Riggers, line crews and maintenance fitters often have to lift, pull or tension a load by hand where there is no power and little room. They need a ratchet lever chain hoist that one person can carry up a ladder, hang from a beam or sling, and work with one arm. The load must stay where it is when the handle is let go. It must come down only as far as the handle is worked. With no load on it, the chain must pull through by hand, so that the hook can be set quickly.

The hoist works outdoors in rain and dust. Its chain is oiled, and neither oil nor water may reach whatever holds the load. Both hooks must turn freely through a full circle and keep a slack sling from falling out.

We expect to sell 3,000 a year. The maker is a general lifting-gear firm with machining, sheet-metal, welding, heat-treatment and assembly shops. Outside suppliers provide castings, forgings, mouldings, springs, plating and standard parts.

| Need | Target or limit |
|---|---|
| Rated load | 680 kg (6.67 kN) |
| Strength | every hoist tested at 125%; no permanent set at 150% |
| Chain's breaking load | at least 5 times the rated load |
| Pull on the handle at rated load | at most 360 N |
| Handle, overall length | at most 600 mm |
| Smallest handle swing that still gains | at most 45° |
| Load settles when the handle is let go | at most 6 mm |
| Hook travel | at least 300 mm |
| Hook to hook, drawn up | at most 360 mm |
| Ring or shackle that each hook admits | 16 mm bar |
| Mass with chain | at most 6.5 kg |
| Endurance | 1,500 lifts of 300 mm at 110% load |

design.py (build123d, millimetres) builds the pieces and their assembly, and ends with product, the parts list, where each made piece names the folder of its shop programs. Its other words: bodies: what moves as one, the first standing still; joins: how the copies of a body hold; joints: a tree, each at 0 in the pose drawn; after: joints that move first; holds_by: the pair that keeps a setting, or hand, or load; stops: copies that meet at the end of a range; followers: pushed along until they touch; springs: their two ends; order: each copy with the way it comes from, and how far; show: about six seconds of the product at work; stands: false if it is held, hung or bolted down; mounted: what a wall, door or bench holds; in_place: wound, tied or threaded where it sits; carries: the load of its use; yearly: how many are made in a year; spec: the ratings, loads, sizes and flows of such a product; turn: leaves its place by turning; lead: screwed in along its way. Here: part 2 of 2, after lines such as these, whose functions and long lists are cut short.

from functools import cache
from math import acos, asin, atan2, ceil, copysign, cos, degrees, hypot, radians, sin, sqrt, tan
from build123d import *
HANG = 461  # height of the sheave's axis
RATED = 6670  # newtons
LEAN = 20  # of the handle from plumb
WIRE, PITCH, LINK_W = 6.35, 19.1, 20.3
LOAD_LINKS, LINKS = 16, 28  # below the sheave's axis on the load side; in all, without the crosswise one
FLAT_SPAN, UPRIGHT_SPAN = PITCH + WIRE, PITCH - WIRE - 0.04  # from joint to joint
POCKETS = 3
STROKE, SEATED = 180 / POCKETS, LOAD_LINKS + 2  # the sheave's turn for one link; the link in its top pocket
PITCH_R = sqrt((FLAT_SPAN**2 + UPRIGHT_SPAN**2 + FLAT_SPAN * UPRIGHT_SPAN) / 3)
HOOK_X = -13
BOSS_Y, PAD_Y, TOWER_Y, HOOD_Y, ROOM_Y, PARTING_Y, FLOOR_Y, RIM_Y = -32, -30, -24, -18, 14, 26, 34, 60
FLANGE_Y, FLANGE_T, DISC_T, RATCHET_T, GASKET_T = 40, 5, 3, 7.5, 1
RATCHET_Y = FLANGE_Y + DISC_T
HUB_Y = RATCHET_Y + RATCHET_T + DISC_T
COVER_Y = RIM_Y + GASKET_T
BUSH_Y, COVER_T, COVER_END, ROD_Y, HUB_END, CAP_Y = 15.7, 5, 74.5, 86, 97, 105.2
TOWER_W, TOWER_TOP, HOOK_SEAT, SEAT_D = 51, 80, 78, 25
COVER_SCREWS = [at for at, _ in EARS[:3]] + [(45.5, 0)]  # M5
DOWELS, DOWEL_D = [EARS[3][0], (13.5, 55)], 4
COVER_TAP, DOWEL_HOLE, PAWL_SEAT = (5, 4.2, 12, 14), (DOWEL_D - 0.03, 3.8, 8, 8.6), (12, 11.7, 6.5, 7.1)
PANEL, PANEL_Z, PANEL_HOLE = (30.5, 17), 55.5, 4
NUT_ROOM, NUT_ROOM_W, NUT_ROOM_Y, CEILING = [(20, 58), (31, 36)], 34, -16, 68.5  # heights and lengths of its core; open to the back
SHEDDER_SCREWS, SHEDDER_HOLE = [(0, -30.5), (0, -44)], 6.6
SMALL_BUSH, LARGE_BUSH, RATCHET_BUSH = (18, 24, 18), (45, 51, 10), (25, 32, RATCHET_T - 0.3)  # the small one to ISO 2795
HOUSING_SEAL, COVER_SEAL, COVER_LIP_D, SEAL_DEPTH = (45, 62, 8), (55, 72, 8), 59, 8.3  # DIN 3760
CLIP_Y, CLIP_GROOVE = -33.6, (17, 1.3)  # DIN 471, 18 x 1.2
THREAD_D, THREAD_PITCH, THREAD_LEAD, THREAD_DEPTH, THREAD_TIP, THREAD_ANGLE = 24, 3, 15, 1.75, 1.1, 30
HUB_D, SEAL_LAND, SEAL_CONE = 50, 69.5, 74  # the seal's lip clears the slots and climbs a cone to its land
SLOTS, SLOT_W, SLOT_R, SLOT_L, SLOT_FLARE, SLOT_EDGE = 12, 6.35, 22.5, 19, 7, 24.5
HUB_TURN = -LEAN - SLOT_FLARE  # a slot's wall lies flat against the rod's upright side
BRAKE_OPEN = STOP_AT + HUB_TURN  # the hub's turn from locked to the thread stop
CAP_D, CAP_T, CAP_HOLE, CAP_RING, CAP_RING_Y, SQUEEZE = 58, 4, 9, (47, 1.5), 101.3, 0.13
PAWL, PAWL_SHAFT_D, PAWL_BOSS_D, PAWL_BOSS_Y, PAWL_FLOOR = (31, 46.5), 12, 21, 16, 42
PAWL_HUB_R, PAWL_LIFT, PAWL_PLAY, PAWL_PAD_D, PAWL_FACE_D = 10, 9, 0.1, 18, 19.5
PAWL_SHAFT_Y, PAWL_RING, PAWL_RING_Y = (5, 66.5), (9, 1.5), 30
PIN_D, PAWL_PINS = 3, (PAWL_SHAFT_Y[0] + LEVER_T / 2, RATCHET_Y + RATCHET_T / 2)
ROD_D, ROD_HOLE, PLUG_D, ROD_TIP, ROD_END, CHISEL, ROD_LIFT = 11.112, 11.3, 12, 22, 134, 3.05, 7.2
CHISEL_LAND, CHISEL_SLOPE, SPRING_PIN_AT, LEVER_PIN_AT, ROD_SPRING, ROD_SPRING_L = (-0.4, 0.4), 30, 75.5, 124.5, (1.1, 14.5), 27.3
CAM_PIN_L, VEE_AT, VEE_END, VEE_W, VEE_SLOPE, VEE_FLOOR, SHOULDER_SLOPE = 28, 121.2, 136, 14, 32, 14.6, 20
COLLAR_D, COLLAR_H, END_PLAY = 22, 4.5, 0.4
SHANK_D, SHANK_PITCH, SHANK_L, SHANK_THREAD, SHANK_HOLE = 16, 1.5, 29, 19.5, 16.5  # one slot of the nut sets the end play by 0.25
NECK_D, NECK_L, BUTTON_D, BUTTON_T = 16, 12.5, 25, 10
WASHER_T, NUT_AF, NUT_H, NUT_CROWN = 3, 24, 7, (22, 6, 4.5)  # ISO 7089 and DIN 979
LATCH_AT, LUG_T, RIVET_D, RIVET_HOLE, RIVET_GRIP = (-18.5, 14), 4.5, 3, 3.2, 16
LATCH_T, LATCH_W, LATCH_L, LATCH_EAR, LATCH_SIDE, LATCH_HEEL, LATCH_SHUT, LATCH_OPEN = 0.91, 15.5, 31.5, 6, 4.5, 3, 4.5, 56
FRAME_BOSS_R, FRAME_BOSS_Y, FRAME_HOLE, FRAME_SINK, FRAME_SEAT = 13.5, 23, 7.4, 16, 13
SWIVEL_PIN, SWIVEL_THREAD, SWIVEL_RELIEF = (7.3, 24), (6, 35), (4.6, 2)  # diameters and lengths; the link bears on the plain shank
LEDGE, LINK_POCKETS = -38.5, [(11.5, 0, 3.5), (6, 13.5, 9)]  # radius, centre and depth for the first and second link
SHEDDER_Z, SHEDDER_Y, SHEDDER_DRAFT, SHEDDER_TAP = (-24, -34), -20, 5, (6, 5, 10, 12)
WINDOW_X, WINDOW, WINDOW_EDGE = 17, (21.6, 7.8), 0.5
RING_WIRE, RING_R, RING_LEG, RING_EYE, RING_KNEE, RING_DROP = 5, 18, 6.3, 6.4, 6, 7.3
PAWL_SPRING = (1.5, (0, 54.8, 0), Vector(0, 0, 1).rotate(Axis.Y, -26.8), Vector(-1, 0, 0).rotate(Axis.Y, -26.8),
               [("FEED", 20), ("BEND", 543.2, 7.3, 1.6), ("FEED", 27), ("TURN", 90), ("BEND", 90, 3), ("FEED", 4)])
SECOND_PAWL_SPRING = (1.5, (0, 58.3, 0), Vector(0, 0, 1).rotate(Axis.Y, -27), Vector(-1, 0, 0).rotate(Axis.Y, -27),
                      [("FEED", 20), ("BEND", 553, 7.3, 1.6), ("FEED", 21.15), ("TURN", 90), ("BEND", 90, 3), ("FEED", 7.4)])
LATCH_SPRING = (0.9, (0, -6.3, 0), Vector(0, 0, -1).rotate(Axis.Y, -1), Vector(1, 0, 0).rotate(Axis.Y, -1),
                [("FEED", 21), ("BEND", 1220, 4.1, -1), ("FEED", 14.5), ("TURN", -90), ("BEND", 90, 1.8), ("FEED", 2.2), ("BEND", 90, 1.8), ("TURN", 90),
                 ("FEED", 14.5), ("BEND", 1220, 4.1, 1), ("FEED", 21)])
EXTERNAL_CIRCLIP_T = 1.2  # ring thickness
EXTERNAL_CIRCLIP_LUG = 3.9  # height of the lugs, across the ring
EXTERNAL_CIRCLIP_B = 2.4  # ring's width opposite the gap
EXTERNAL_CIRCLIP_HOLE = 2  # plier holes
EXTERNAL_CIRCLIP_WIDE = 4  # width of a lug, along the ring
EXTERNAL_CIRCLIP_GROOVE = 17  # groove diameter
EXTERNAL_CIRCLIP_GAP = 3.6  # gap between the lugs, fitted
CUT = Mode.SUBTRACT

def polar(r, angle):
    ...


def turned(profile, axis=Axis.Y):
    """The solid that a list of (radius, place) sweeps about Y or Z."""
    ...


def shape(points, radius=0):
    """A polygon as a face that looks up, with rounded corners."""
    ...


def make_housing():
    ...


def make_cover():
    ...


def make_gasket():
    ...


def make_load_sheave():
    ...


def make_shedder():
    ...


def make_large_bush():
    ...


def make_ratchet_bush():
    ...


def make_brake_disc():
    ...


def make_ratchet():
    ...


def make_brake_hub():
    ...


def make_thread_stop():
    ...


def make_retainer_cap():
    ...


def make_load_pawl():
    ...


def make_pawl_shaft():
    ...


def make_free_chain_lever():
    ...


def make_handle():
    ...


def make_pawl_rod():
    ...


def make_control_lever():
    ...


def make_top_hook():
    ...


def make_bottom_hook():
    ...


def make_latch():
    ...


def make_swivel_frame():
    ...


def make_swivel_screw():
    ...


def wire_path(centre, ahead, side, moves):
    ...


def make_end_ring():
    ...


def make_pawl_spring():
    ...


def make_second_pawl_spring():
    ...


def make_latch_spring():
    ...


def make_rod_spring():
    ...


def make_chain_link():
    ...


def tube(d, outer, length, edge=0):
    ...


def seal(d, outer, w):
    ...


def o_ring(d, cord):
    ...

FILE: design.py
def spring_pin(length):
    with BuildPart() as pin:
        add(tube(PIN_D - 1.2, PIN_D, length, 0.3).moved(Pos(0, 0, -length / 2)))
        Box(0.36, PIN_D, length, align=(Align.CENTER, Align.MAX, Align.CENTER), mode=CUT)
    return pin.part

def screw(d, length, head, height, drive):
    with BuildPart() as solid:
        add(turned([(0, -length), (d / 2 - 0.6, -length), (d / 2, 0.6 - length), (d / 2, 0), (0, 0)], Axis.Z))
        with BuildSketch():
            RegularPolygon(head / 2, 6, major_radius=False) if drive == "hex" else Circle(head / 2)
        extrude(amount=height)
        if drive == "cross":
            fillet(solid.edges().group_by(Axis.Z)[-1], height * 0.55)
            with BuildSketch(Plane.XZ, Plane.YZ):
                add(shape([(-0.6 * d, height), (-0.15 * d, 0.2 * height), (0.15 * d, 0.2 * height), (0.6 * d, height)]))
            extrude(amount=0.13 * d, both=True, mode=CUT)
    return solid.part


def nut(d, flats, height, crown=None):
    with BuildPart() as solid:
        with BuildSketch():
            RegularPolygon(flats / 2, 6, major_radius=False)
            Circle(d / 2, mode=CUT)
        extrude(amount=height)
        if crown:
            with BuildSketch(Plane.XY.offset(height)):
                Circle(crown[0] / 2)
                Circle(d / 2, mode=CUT)
                with PolarLocations(0, 3, 30, 180):
                    Rectangle(flats, crown[2], mode=CUT)
            extrude(amount=crown[1])
    return solid.part


def make_external_circlip_ring():
    inner = EXTERNAL_CIRCLIP_GROOVE / 2  # it sits on the groove's floor
    across = EXTERNAL_CIRCLIP_GAP / 2 + EXTERNAL_CIRCLIP_WIDE / 2  # from the middle to a plier hole
    with BuildPart() as ring:
        with BuildSketch() as flat:
            with Locations((0, 0.2 * EXTERNAL_CIRCLIP_B)):
                Circle(inner + 0.8 * EXTERNAL_CIRCLIP_B)  # off centre: the ring thins towards its lugs
            with Locations((-across, -0.6 * inner), (across, -0.6 * inner)):
                Rectangle(EXTERNAL_CIRCLIP_WIDE, inner + EXTERNAL_CIRCLIP_LUG, align=(Align.CENTER, Align.MAX))
            Circle(inner + EXTERNAL_CIRCLIP_LUG, mode=Mode.INTERSECT)
            Circle(inner, mode=Mode.SUBTRACT)
            Rectangle(EXTERNAL_CIRCLIP_GAP, inner + 2 * EXTERNAL_CIRCLIP_LUG, align=(Align.CENTER, Align.MAX), mode=Mode.SUBTRACT)
            fillet(flat.vertices(), 0.15 * EXTERNAL_CIRCLIP_B)
            down = sqrt((inner + EXTERNAL_CIRCLIP_LUG - EXTERNAL_CIRCLIP_HOLE) ** 2 - across**2)
            with Locations((-across, -down), (across, -down)):
                Circle(EXTERNAL_CIRCLIP_HOLE / 2, mode=Mode.SUBTRACT)  # for the pliers
        extrude(amount=EXTERNAL_CIRCLIP_T)
    return ring.part


def make_plug():
    r = PLUG_D / 2 + 0.045  # tight in its reamed hole
    return turned([(0, 0), (r - 0.5, 0), (r, 0.5), (r, 4), (r - 0.8, 4), (r - 0.8, 0.8), (0, 0.8)], Axis.Z)


def make_rivet():
    r = RIVET_D / 2 + 0.03  # as set, it swells in the hook's lug
    with BuildPart() as rivet:
        add(turned([(0, -RIVET_GRIP - 1.8), (2.6, -RIVET_GRIP - 1.8), (2.6, -RIVET_GRIP), (r, -RIVET_GRIP), (r, 0), (2.6, 0), (2.6, 1.8), (0, 1.8)], Axis.Z))
        fillet(rivet.edges().group_by(Axis.Z)[0] + rivet.edges().group_by(Axis.Z)[-1], 1.7)
    return rivet.part


def chain_joints(strokes=0):
    """Where the links meet, from the swivel to the end ring, after so many strokes of the handle; a stroke lifts one link."""
    spans, first, last = [(UPRIGHT_SPAN, FLAT_SPAN)[i % 2] for i in range(LINKS)], ceil(LOAD_LINKS - strokes), int(LOAD_LINKS + POCKETS + 1 - strokes)
    half = degrees(asin(UPRIGHT_SPAN / 2 / PITCH_R))
    joints = [polar(PITCH_R, 180 + (LOAD_LINKS - i + i % 2 - strokes) * STROKE + (half, -half)[i % 2]) for i in range(first, last + 1)]
    lean = (HOOK_X - joints[0][0]) / sum(spans[:first])
    for span in spans[:first][::-1]:
        joints.insert(0, (joints[0][0] + span * lean, joints[0][1] - span * sqrt(1 - lean**2)))
    for span in spans[last:]:  # the slack strand makes for the shedder's window
        x, z = joints[-1]
        lean = (WINDOW_X - x) / max(z - SHEDDER_Z[0], span)
        joints.append((x + span * lean, z - span * sqrt(1 - lean**2)))
    return joints


def headings(joints):
    """Each link's turn about Y from upright: 0 on the load side, 180 on the slack side."""
    return [(degrees(atan2(b[0] - a[0], b[1] - a[1])) + 90) % 360 - 90 for a, b in zip(joints, joints[1:])]


def lifted(strokes):
    """The sheave's turn and the bend at each joint of the chain."""
    turns = [0] + [now - drawn for now, drawn in zip(headings(chain_joints(strokes)), headings(JOINTS))]
    return {"sheave": strokes * STROKE, **{f"chain {i}": round(turns[i + 1] - turns[i], 2) for i in BENDS}}


def stroke(start, way):
    return [{"move": {**lifted(s), **({"slip": (1 - s) * STROKE} if way < 0 else {})}, "seconds": 0.12, "steady": True} for s in (start + way * i / 6 for i in range(1, 7))]


def select(turn, **more):
    steps = ((ROD_LIFT - 0.2, {}, 0.1), (ROD_LIFT, {"selector.turn": turn, **more}, 0.45), (0, {}, 0.1))
    return [{"move": {"selector.slide": lift, **move}, "seconds": seconds} for lift, move, seconds in steps]


def spot(x=0, y=0, z=0):
    return [x, y, HANG + z]


def along_y(y, at=(0, 0), way=1):
    """The place of a bought part whose Z points to the back, or with way = -1 to the front."""
    return Location(spot(at[0], y, at[1]), (-90 * way, 0, 0))


JOINTS, BENDS = chain_joints(), [i for i in range(LINKS) if i != SEATED]

AXLE, PAWL_AXLE = Pos(spot()), Pos(spot(PAWL[0], 0, PAWL[1]))
HANDLE = Pos(spot(y=ROD_Y)) * Rot(0, -LEAN, 0)
ROD_SEAT = HANDLE * Pos(0, 0, -SPRING_PIN_AT - PIN_D / 2 - ROD_SPRING_L)
SWIVEL = Pos(spot(HOOK_X, 0, JOINTS[0][1] + (SWIVEL_PIN[0] - WIRE) / 2))
CROSS_LINK = Pos(spot(JOINTS[-1][0], 0, JOINTS[-1][1] + WIRE + 0.02 - (LINK_W - WIRE) / 2))
RING_PLACE = CROSS_LINK * Pos(0, 0, -RING_DROP)
HOOKS = [Pos(spot(HOOK_X, 0, HOOK_SEAT + END_PLAY)), SWIVEL * Pos(0, 0, LEDGE - NECK_L) * Rot(180, 0, 0)]
LATCHES = [place * Location((LATCH_AT[0], 0, LATCH_AT[1]), (0, LATCH_SHUT, 0)) for place in HOOKS]

if __name__ == "__main__":
    link, friction, frame, latch, latch_spring = make_chain_link(), make_brake_disc(), make_swivel_frame(), make_latch(), make_latch_spring()
    links = [Location(spot((a[0] + b[0]) / 2, 0, (a[1] + b[1]) / 2), (0, turn, 90 * (i % 2))) for i, (a, b, turn) in enumerate(zip(JOINTS, JOINTS[1:], headings(JOINTS)))]
    long_pin, dowel, lock_washer, rivet = spring_pin(20), tube(0, DOWEL_D, 12, 0.4), tube(6.1, 11.8, 1.6), make_rivet()
    shedder_screw, cover_screw = screw(6, 20, 12, 4.6, "cross"), screw(5, 16, 9.5, 3.7, "cross")
    assembly = Compound(children=[
        AXLE * make_housing(),  # Housing-1
        AXLE * make_gasket(),  # Gasket-1
        AXLE * make_cover(),  # Cover-1
        *[along_y(COVER_Y + COVER_T, at) * cover_screw for at in COVER_SCREWS],  # Cover screw
        *[along_y(RIM_Y - DOWEL_HOLE[2] + 1, at) * dowel for at in DOWELS],  # Dowel
        along_y(BOSS_Y) * tube(*SMALL_BUSH, 0.5),  # Small bush-1
        along_y(BUSH_Y) * make_large_bush(),  # Large bush-1
        along_y(FLOOR_Y - SEAL_DEPTH + HOUSING_SEAL[2], way=-1) * seal(*HOUSING_SEAL),  # Housing seal-1
        along_y(COVER_Y + SEAL_DEPTH - COVER_SEAL[2]) * seal(*COVER_SEAL),  # Cover seal-1
        AXLE * make_load_sheave(),  # Load sheave-1
        along_y(CLIP_Y + 0.05) * tube(SMALL_BUSH[0], 25, 1.5),  # Retaining washer-1
        along_y(CLIP_Y, way=-1) * make_external_circlip_ring(),  # Circlip-1
        AXLE * make_shedder(),  # Shedder-1
        *[along_y(PAD_Y, at, -1) * lock_washer for at in SHEDDER_SCREWS],  # Lock washer
        *[along_y(PAD_Y - 1.6, at, -1) * shedder_screw for at in SHEDDER_SCREWS],  # Shedder screw
        *[Pos(spot(y=y)) * friction for y in (FLANGE_Y, HUB_Y - DISC_T)],  # Brake disc
        AXLE * make_ratchet(),  # Ratchet-1
        along_y(RATCHET_Y) * make_ratchet_bush(),  # Ratchet bush-1
        AXLE * Rot(0, HUB_TURN, 0) * make_brake_hub(),  # Brake hub-1
        AXLE * make_thread_stop(),  # Thread stop-1
        AXLE * make_retainer_cap(),  # Retainer cap-1
        along_y(CAP_RING_Y) * o_ring(*CAP_RING),  # Cap O-ring-1

        along_y(CAP_Y + CAP_T) * tube(8.1, 14.8, 2),  # Cap washer-1
        along_y(CAP_Y + CAP_T + 2) * screw(8, 30, 13, 5.3, "hex"),  # Cap screw-1
        PAWL_AXLE * make_load_pawl(),  # Load pawl-1
        PAWL_AXLE * make_pawl_shaft(),  # Pawl shaft-1
        PAWL_AXLE * make_pawl_spring(),  # Pawl spring-1
        PAWL_AXLE * make_second_pawl_spring(),  # Second pawl spring-1
        PAWL_AXLE * make_free_chain_lever(),  # Free chain lever-1
        along_y(PAWL_FLOOR, PAWL) * tube(PAWL_SHAFT_D, 18, 1),  # Pawl washer-1
        along_y(PAWL_RING_Y, PAWL) * o_ring(*PAWL_RING),  # Pawl O-ring-1
        *[PAWL_AXLE * Location((0, y, 0), (0, 90, 0)) * long_pin for y in PAWL_PINS],  # Long pin
        along_y(0, (HOOK_X, PANEL_Z)) * long_pin,  # Long pin-3
        HANDLE * make_handle(),  # Handle-1
        HANDLE * make_pawl_rod(),  # Pawl rod-1
        ROD_SEAT * make_rod_spring(),  # Rod spring-1
        HANDLE * make_control_lever(),  # Control lever-1
        HANDLE * Location((0, 0, -SPRING_PIN_AT), (90, 0, 0)) * spring_pin(16),  # Short pin-1
        HANDLE * Location((0, 0, -LEVER_PIN_AT), (90, 0, 0)) * spring_pin(CAM_PIN_L),  # Lever pin-1
        HANDLE * Pos(0, 0, HUB_D / 2 + 0.5) * make_plug(),  # Handle plug-1
        HOOKS[0] * make_top_hook(),  # Top hook-1
        Pos(spot(HOOK_X, 0, CEILING - WASHER_T)) * tube(17, 30, WASHER_T),  # Hook washer-1
        Location(spot(HOOK_X, 0, CEILING - WASHER_T), (180, 0, 0)) * nut(SHANK_D, NUT_AF, NUT_H, NUT_CROWN),  # Hook nut-1
        HOOKS[1] * make_bottom_hook(),  # Bottom hook-1
        *[place * latch for place in LATCHES],  # Latch
        *[place * latch_spring for place in LATCHES],  # Latch spring
        *[place * Location((0, -RIVET_GRIP / 2, 0), (90, 0, 0)) * rivet for place in LATCHES],  # Rivet
        *[SWIVEL * Rot(0, 0, turn) * frame for turn in (0, 180)],  # Swivel frame
        SWIVEL * Location((0, -FRAME_SEAT, 0), (90, 0, 0)) * make_swivel_screw(),  # Swivel screw-1
        SWIVEL * Location((0, FRAME_SEAT, 0), (-90, 0, 0)) * nut(6, 10, 7),  # Swivel nut-1
        *[place * link for place in links + [CROSS_LINK * Rot(0, 90, 0)]],  # Chain link
        RING_PLACE * make_end_ring(),  # End ring-1
    ])


def copies(name, count):
    return [f"{name}-{i + 1}" for i in range(count)]


def made(material, finish, **more):
    return {"material": material, "finish": finish, **more}


def bought(name, material, finish, **more):
    return {"bought": name, "material": material, "finish": finish, **more}


def hinge(name, on, moves, at, axis=(0, 1, 0), **more):
    return {"name": name, "type": "hinge", "on": on, "moves": moves, "at": list(at), "axis": list(axis), **more}


def chain_hinge(i):
    """Both strands hang link by link from the one that lies in the sheave's top pocket."""
    before, after = ("block" if n == 0 else "sheave" if n in (SEATED, SEATED + 1) else f"link {n}" for n in (i, i + 1))
    on, moves, way = (after, before, -1) if i < SEATED else (before, after, 1)
    return hinge(f"chain {i}", on, moves, spot(JOINTS[i][0], 0, JOINTS[i][1]), (0, way, 0), slack=True)


def put(way, travel, *names):
    return {"put": list(names), "from": list(way), "travel": travel}


def group(name, first, *steps):
    return {"group": name, "steps": [{"put": [first]}, *steps]}


def latched(name, n):
    shank = -1 if n == 1 else 1
    return group(name, name, put((-1, 0, 0.25 * shank), 40, f"Latch spring-{n}"), put((-1, 0, 1.7 * shank), 40, f"Latch-{n}"), put(FRONT, 20, f"Rivet-{n}"))


def legs(copy, place, wire, fixed, moving, along):
    start, end = ((place * Pos(wire_path(*wire[1:]) @ t)).position for t in along)
    return {"copy": copy, "from": [fixed, list(start)], "to": [moving, list(end)]}


def thread(male, d, pitch, start, end):
    return {"male": male, "d": d, "pitch": pitch, "from": start, "to": end}


PIECES = {
    "Housing": made("aluminium A356", "cast aluminium"),
    "Cover": made("aluminium A356", "cast aluminium"),
    "Gasket": made("card", "grey fibre"),
    "Load sheave": made("case-hardening steel 16MnCr5", "steel"),
    "Large bush": made("sintered bronze", "bronze"),  # filled with oil
    "Ratchet bush": made("sintered bronze", "bronze"),  # filled with graphite, so that the discs stay dry
    "Shedder": made("alloy steel 42CrMo4", "zinc steel"),
    "Brake disc": made("bakelite", "#4a4038 plastic"),
    "Ratchet": made("case-hardening steel 16MnCr5", "steel"),
    "Brake hub": made("steel C45", "steel"),
    "Thread stop": made("alloy steel 42CrMo4", "blackened steel"),
    "Retainer cap": made("free-cutting steel 11SMnPb30", "zinc steel"),
    "Load pawl": made("alloy steel 42CrMo4", "steel"),
    "Pawl shaft": made("alloy steel 42CrMo4", "zinc steel"),
    "Pawl spring": made("spring steel", "spring steel", flexible=True),
    "Second pawl spring": made("spring steel", "spring steel", flexible=True),
    "Free chain lever": made("zinc", "zinc"),
    "Handle": made("aluminium 7075-T73", "aluminium"),
    "Pawl rod": made("alloy steel 42CrMo4", "blackened steel"),
    "Rod spring": made("stainless steel 304", "stainless steel"),
    "Control lever": made("zinc", "zinc"),
    "Top hook": made("alloy steel 42CrMo4", "zinc steel"),
    "Bottom hook": made("alloy steel 42CrMo4", "zinc steel"),
    "Latch": made("structural steel S355", "zinc steel"),
    "Latch spring": made("stainless spring steel 301", "stainless steel", flexible=True),
    "Swivel frame": made("steel C45", "zinc steel"),
    "Swivel screw": made("alloy steel 42CrMo4", "zinc steel", threads=[thread(True, SWIVEL_THREAD[0], 1, [0, 0, -SWIVEL_THREAD[1]], [0, 0, -SWIVEL_PIN[1] - SWIVEL_RELIEF[1]])]),
    "End ring": made("mild steel S235", "zinc steel", set=True),
}
UP = (HANDLE * Pos(0, 0, 1)).position - HANDLE.position  # along the handle, toward its eye
FRONT, BACK = (0, -1, 0), (0, 1, 0)

product = {
    "name": "Ratchet lever chain hoist, 680 kg",
    "yearly": 3000,
    "pieces": {
        **{name: {"folder": name.lower().replace(" ", "_"), **piece} for name, piece in PIECES.items()},
        "Chain link": bought("load chain 6.35 x 19.1, grade 80, calibrated, 29 links", "alloy steel 42CrMo4", "zinc steel", grams=16.6),
        "Small bush": bought("sintered bronze bush 18 x 24 x 18", "sintered bronze", "bronze", grams=23.5),
        "Housing seal": bought("rotary shaft seal 45 x 62 x 8, type A, nbr", "rubber", "black rubber", grams=25),
        "Cover seal": bought("rotary shaft seal 55 x 72 x 8, type A, nbr", "rubber", "black rubber", grams=30),
        "Cap O-ring": {"bought": "ORING 47x1.5"},  # NBR, 50 Shore A, greased
        "Pawl O-ring": {"bought": "ORING 9x1.5"},
        "Retaining washer": bought("shim ring 18 x 25 x 1.5, steel, DIN 988", "steel", "steel", grams=2.8),
        "Pawl washer": bought("shim ring 12 x 18 x 1, steel, DIN 988", "steel", "steel", grams=1.1),
        "Circlip": bought("shaft circlip DIN 471 18 x 1.2, groove 17 x 1.3", "spring steel", "blackened spring steel", grams=1.1),
        "Lock washer": bought("spring lock washer M6, DIN 127 B, 6.1 x 11.8 x 1.6", "zinc steel", "zinc steel", grams=0.8),
        "Cap washer": bought("spring lock washer M8, DIN 127 B, 8.1 x 14.8 x 2", "zinc steel", "zinc steel", grams=1.6),
        "Long pin": bought("slotted spring pin ISO 8752 3 x 20, heavy duty, 6.32 kN", "spring steel", "oiled spring steel", grams=0.7, flexible=True),
        "Short pin": bought("slotted spring pin ISO 8752 3 x 16, heavy duty, 6.32 kN", "spring steel", "oiled spring steel", grams=0.6, flexible=True),
        "Lever pin": bought("slotted spring pin ISO 8752 3 x 28, heavy duty, 6.32 kN", "spring steel", "oiled spring steel", grams=1, flexible=True),
        "Handle plug": bought("cup plug DIN 443 12", "steel", "zinc steel", grams=1),
        "Hook nut": bought("castle nut DIN 979 M16 x 1.5, class 05", "steel", "zinc steel", grams=22, threads=[thread(False, SHANK_D, SHANK_PITCH, [0, 0, 0], [0, 0, NUT_H + NUT_CROWN[1]])]),
        "Hook washer": {"bought": "ISO7089 M16"},
        "Dowel": {"bought": "ISO2338 4x12"},
        "Cover screw": {"bought": "ISO7045 M5x16"},
        "Shedder screw": {"bought": "ISO7045 M6x20"},
        "Cap screw": {"bought": "ISO4017 M8x30"},
        "Swivel nut": {"bought": "ISO7040 M6"},
        "Rivet": {"bought": "RIVET 3x16"},
    },
    "bodies": {
        "top hook": ["Top hook-1", "Hook nut-1", "Long pin-3", "Rivet-1", "Latch spring-1"],
        "top latch": ["Latch-1"],
        "housing": ["Housing-1", "Gasket-1", "Cover-1", *copies("Cover screw", 4), *copies("Dowel", 2), "Small bush-1", "Large bush-1", "Housing seal-1", "Cover seal-1",
                    "Shedder-1", *copies("Lock washer", 2), *copies("Shedder screw", 2), "Hook washer-1", "Pawl washer-1", "Pawl spring-1", "Second pawl spring-1"],
        "sheave": ["Load sheave-1", "Retaining washer-1", "Circlip-1", "Brake disc-1", "Thread stop-1", "Retainer cap-1", "Cap O-ring-1", "Cap washer-1", "Cap screw-1", f"Chain link-{SEATED}", f"Chain link-{SEATED + 1}"],
        "ratchet": ["Ratchet-1", "Ratchet bush-1"],
        "pawl": ["Load pawl-1", "Pawl shaft-1", "Free chain lever-1", "Pawl O-ring-1", *copies("Long pin", 2)],
        "hub": ["Brake hub-1", "Brake disc-2"],
        "handle": ["Handle-1", "Handle plug-1", "Rod spring-1"],
        "rod": ["Pawl rod-1", "Control lever-1", "Short pin-1", "Lever pin-1"],
        "block": [*copies("Swivel frame", 2), "Swivel screw-1", "Swivel nut-1"],
        "bottom hook": ["Bottom hook-1", "Rivet-2", "Latch spring-2"],
        "bottom latch": ["Latch-2"],
        **{f"link {i}": [f"Chain link-{i}"] for i in range(1, LINKS) if i not in (SEATED, SEATED + 1)},
        f"link {LINKS}": [f"Chain link-{LINKS}", f"Chain link-{LINKS + 1}"],  # the crosswise link is free in the one above it
        "end ring": ["End ring-1"],
    },
    # The bought bush, seals, dowels and spring pins are over size as sold, and drawn at the size of their holes
    "joins": [*[[name, "Housing-1", "press"] for name in ("Small bush-1", "Large bush-1", "Housing seal-1", *copies("Dowel", 2))],
              ["Cover seal-1", "Cover-1", "press"], ["Ratchet bush-1", "Ratchet-1", "press"], ["Handle plug-1", "Handle-1", "press"],
              ["Long pin-1", "Free chain lever-1", "press"], ["Long pin-2", "Load pawl-1", "press"], ["Long pin-3", "Top hook-1", "press"],
              ["Short pin-1", "Pawl rod-1", "press"], ["Lever pin-1", "Control lever-1", "press"],
              ["Rivet-1", "Top hook-1", "press"], ["Rivet-2", "Bottom hook-1", "press"],  # slid in, then headed outside the latch, which swells them in the lug
              ["Circlip-1", "Load sheave-1", "snap"], [f"Chain link-{SEATED}", "Load sheave-1", "rests"], [f"Chain link-{LINKS + 1}", f"Chain link-{LINKS}", "linked"]],
    "joints": [
        hinge("top swivel", "top hook", "housing", HOOKS[0].position, (0, 0, 1)),
        hinge("top latch", "top hook", "top latch", LATCHES[0].position, range=[0, LATCH_OPEN]),
        # The pawl holds the sheave through the ratchet and both discs, and only the chain's two ends limit its turns
        hinge("sheave", "housing", "sheave", spot(), holds_by=["Load pawl-1", "Ratchet-1"]),
        hinge("slip", "sheave", "ratchet", spot(), holds_by=["Brake disc-1", "Ratchet-1"]),
        hinge("pawl", "housing", "pawl", PAWL_AXLE.position, (0, -1, 0), range=[0, PAWL_LIFT]),
        {**hinge("brake", "sheave", "hub", spot(), range=[-BRAKE_OPEN, 0]), "type": "screw", "pitch": -THREAD_LEAD},
        hinge("handle", "hub", "handle", spot(), holds_by="hand"),  # free one way; the other way its rod takes the hub along, as the selector is set
        {**hinge("selector", "handle", "rod", HANDLE.position, -UP), "type": "turn-slide", "range": {"slide": [0, ROD_LIFT], "turn": [0, 180]},
         "after": {"selector.slide": ROD_LIFT}, "holds_by": ["Lever pin-1", "Handle-1"]},
        hinge("bottom swivel", "block", "bottom hook", SWIVEL.position, (0, 0, 1)),
        hinge("bottom latch", "bottom hook", "bottom latch", LATCHES[1].position, (0, -1, 0), range=[0, LATCH_OPEN]),
        *[chain_hinge(i) for i in BENDS],
        hinge("end ring", f"link {LINKS}", "end ring", RING_PLACE.position, (1, 0, 0), slack=True),
    ],
    "stops": [{"joint": "brake", "at": -BRAKE_OPEN, "between": ["Brake hub-1", "Thread stop-1"]},
              *[{"joint": "selector.turn", "at": at, "between": ["Control lever-1", "Handle-1"]} for at in (0, 180)],
              *[{"joint": f"{end} latch", "at": 0, "between": [f"Latch-{n}", f"{end.title()} hook-1"]} for n, end in ((1, "top"), (2, "bottom"))]],
    "followers": [{"joint": "pawl", "between": ["Load pawl-1", "Ratchet-1"], "toward": -1},
                  {"joint": "selector.slide", "between": ["Pawl rod-1", "Brake hub-1"], "toward": -1}],
    "springs": [{"copy": "Rod spring-1", "from": ["handle", list(ROD_SEAT.position)], "to": ["rod", list(ROD_SEAT.position + UP * ROD_SPRING_L)]},
                legs("Pawl spring-1", PAWL_AXLE, PAWL_SPRING, "housing", "pawl", (0, 1)),
                legs("Second pawl spring-1", PAWL_AXLE, SECOND_PAWL_SPRING, "housing", "pawl", (0, 1)),
                legs("Latch spring-1", LATCHES[0], LATCH_SPRING, "top hook", "top latch", (0.5, 0)),
                legs("Latch spring-2", LATCHES[1], LATCH_SPRING, "bottom hook", "bottom latch", (0.5, 0))],
    "order": [
        {"put": ["Housing-1"]}, put(FRONT, 25, "Small bush-1"), put(BACK, 50, "Large bush-1"), put(BACK, 40, "Housing seal-1", *copies("Dowel", 2)),
        put(BACK, 80, "Hook washer-1"), put(BACK, 80, "Hook nut-1"),
        latched("Top hook-1", 1), put((0, 0, 1), 35, "@Top hook-1"), put(FRONT, 40, "Long pin-3"),
        put(BACK, 100, "Load sheave-1"), put(FRONT, 10, "Retaining washer-1"), put(FRONT, 10, "Circlip-1"),
        put((0, 0, -1), 50, "Shedder-1"), put(FRONT, 10, *copies("Lock washer", 2)), put(FRONT, 30, *copies("Shedder screw", 2)),
        group("ratchet", "Ratchet-1", put(BACK, 10, "Ratchet bush-1")),
        put(BACK, 50, "Brake disc-1"), put(BACK, 50, "@ratchet"), put(BACK, 50, "Brake disc-2"),
        group("pawl", "Pawl shaft-1", put(FRONT, 30, "Pawl O-ring-1"), put(BACK, 30, "Pawl washer-1"), put(BACK, 30, "Load pawl-1"), put((1, 0, 0), 25, "Long pin-2")),
        put(BACK, 60, "@pawl"), put(BACK, 25, "Pawl spring-1"), put(BACK, 25, "Second pawl spring-1"), put(FRONT, 50, "Free chain lever-1"), put((1, 0, 0), 40, "Long pin-1"),
        {**put(BACK, 40, "Brake hub-1"), "lead": -THREAD_LEAD, "at": spot()}, put(BACK, 15, "Thread stop-1"),
        group("cover", "Cover-1", put(FRONT, 12, "Cover seal-1")),
        put(BACK, 40, "Gasket-1"), put(BACK, 40, "@cover"), put(BACK, 25, *copies("Cover screw", 4)),
        group("handle", "Handle-1", put(FRONT, 25, "Rod spring-1"), put(FRONT, 25, "Control lever-1"), put(UP, 170, "Pawl rod-1"),
              put(FRONT, 30, "Short pin-1", "Lever pin-1"), put(UP, 10, "Handle plug-1")),
        group("cap", "Retainer cap-1", put(FRONT, 15, "Cap O-ring-1")),
        put(BACK, 30, "@handle"), put(BACK, 15, "@cap"), put(BACK, 10, "Cap washer-1"), put(BACK, 35, "Cap screw-1"),
        *[{"put": [name], "in_place": "threaded"} for name in copies("Chain link", LINKS + 1)],
        put(BACK, 30, "Swivel frame-2"), latched("Bottom hook-1", 2), put(FRONT, 40, "@Bottom hook-1"), put(FRONT, 30, "Swivel frame-1"),
        put(FRONT, 45, "Swivel screw-1"), put(BACK, 15, "Swivel nut-1"), {**put(BACK, 25, "End ring-1"), "turn": {"at": list(RING_PLACE.position), "axis": [1, 0, 0], "angle": -90}},
    ],
    "show": [
        {"move": {"handle": -STROKE}, "seconds": 0.5}, *stroke(0, 1),
        *select(180, handle=-STROKE - 2 * SLOT_FLARE, brake=-3), *stroke(1, -1), {"move": {"handle": -2 * SLOT_FLARE}, "seconds": 0.5}, *stroke(0, -1),
        *select(0, handle=0, brake=0), *stroke(-1, 1),
        {"move": {"pawl": PAWL_LIFT - 1, "bottom latch": LATCH_OPEN - 5}, "seconds": 0.5}, {"move": {"pawl": 0, "bottom latch": 0}, "seconds": 0.4},
    ],
    "carries": [{"on": ["Bottom hook-1"], "newtons": RATED}],
    "spec": {"grams": 5900, "loads": [{"on": "Bottom hook-1", "newtons": RATED, "way": [0, 0, -1]}, {"joint": "sheave", "newton_metres": 130}, {"joint": "handle", "newtons": 330}]},
    "stands": False,
    "mounted": ["Top hook-1"],
}
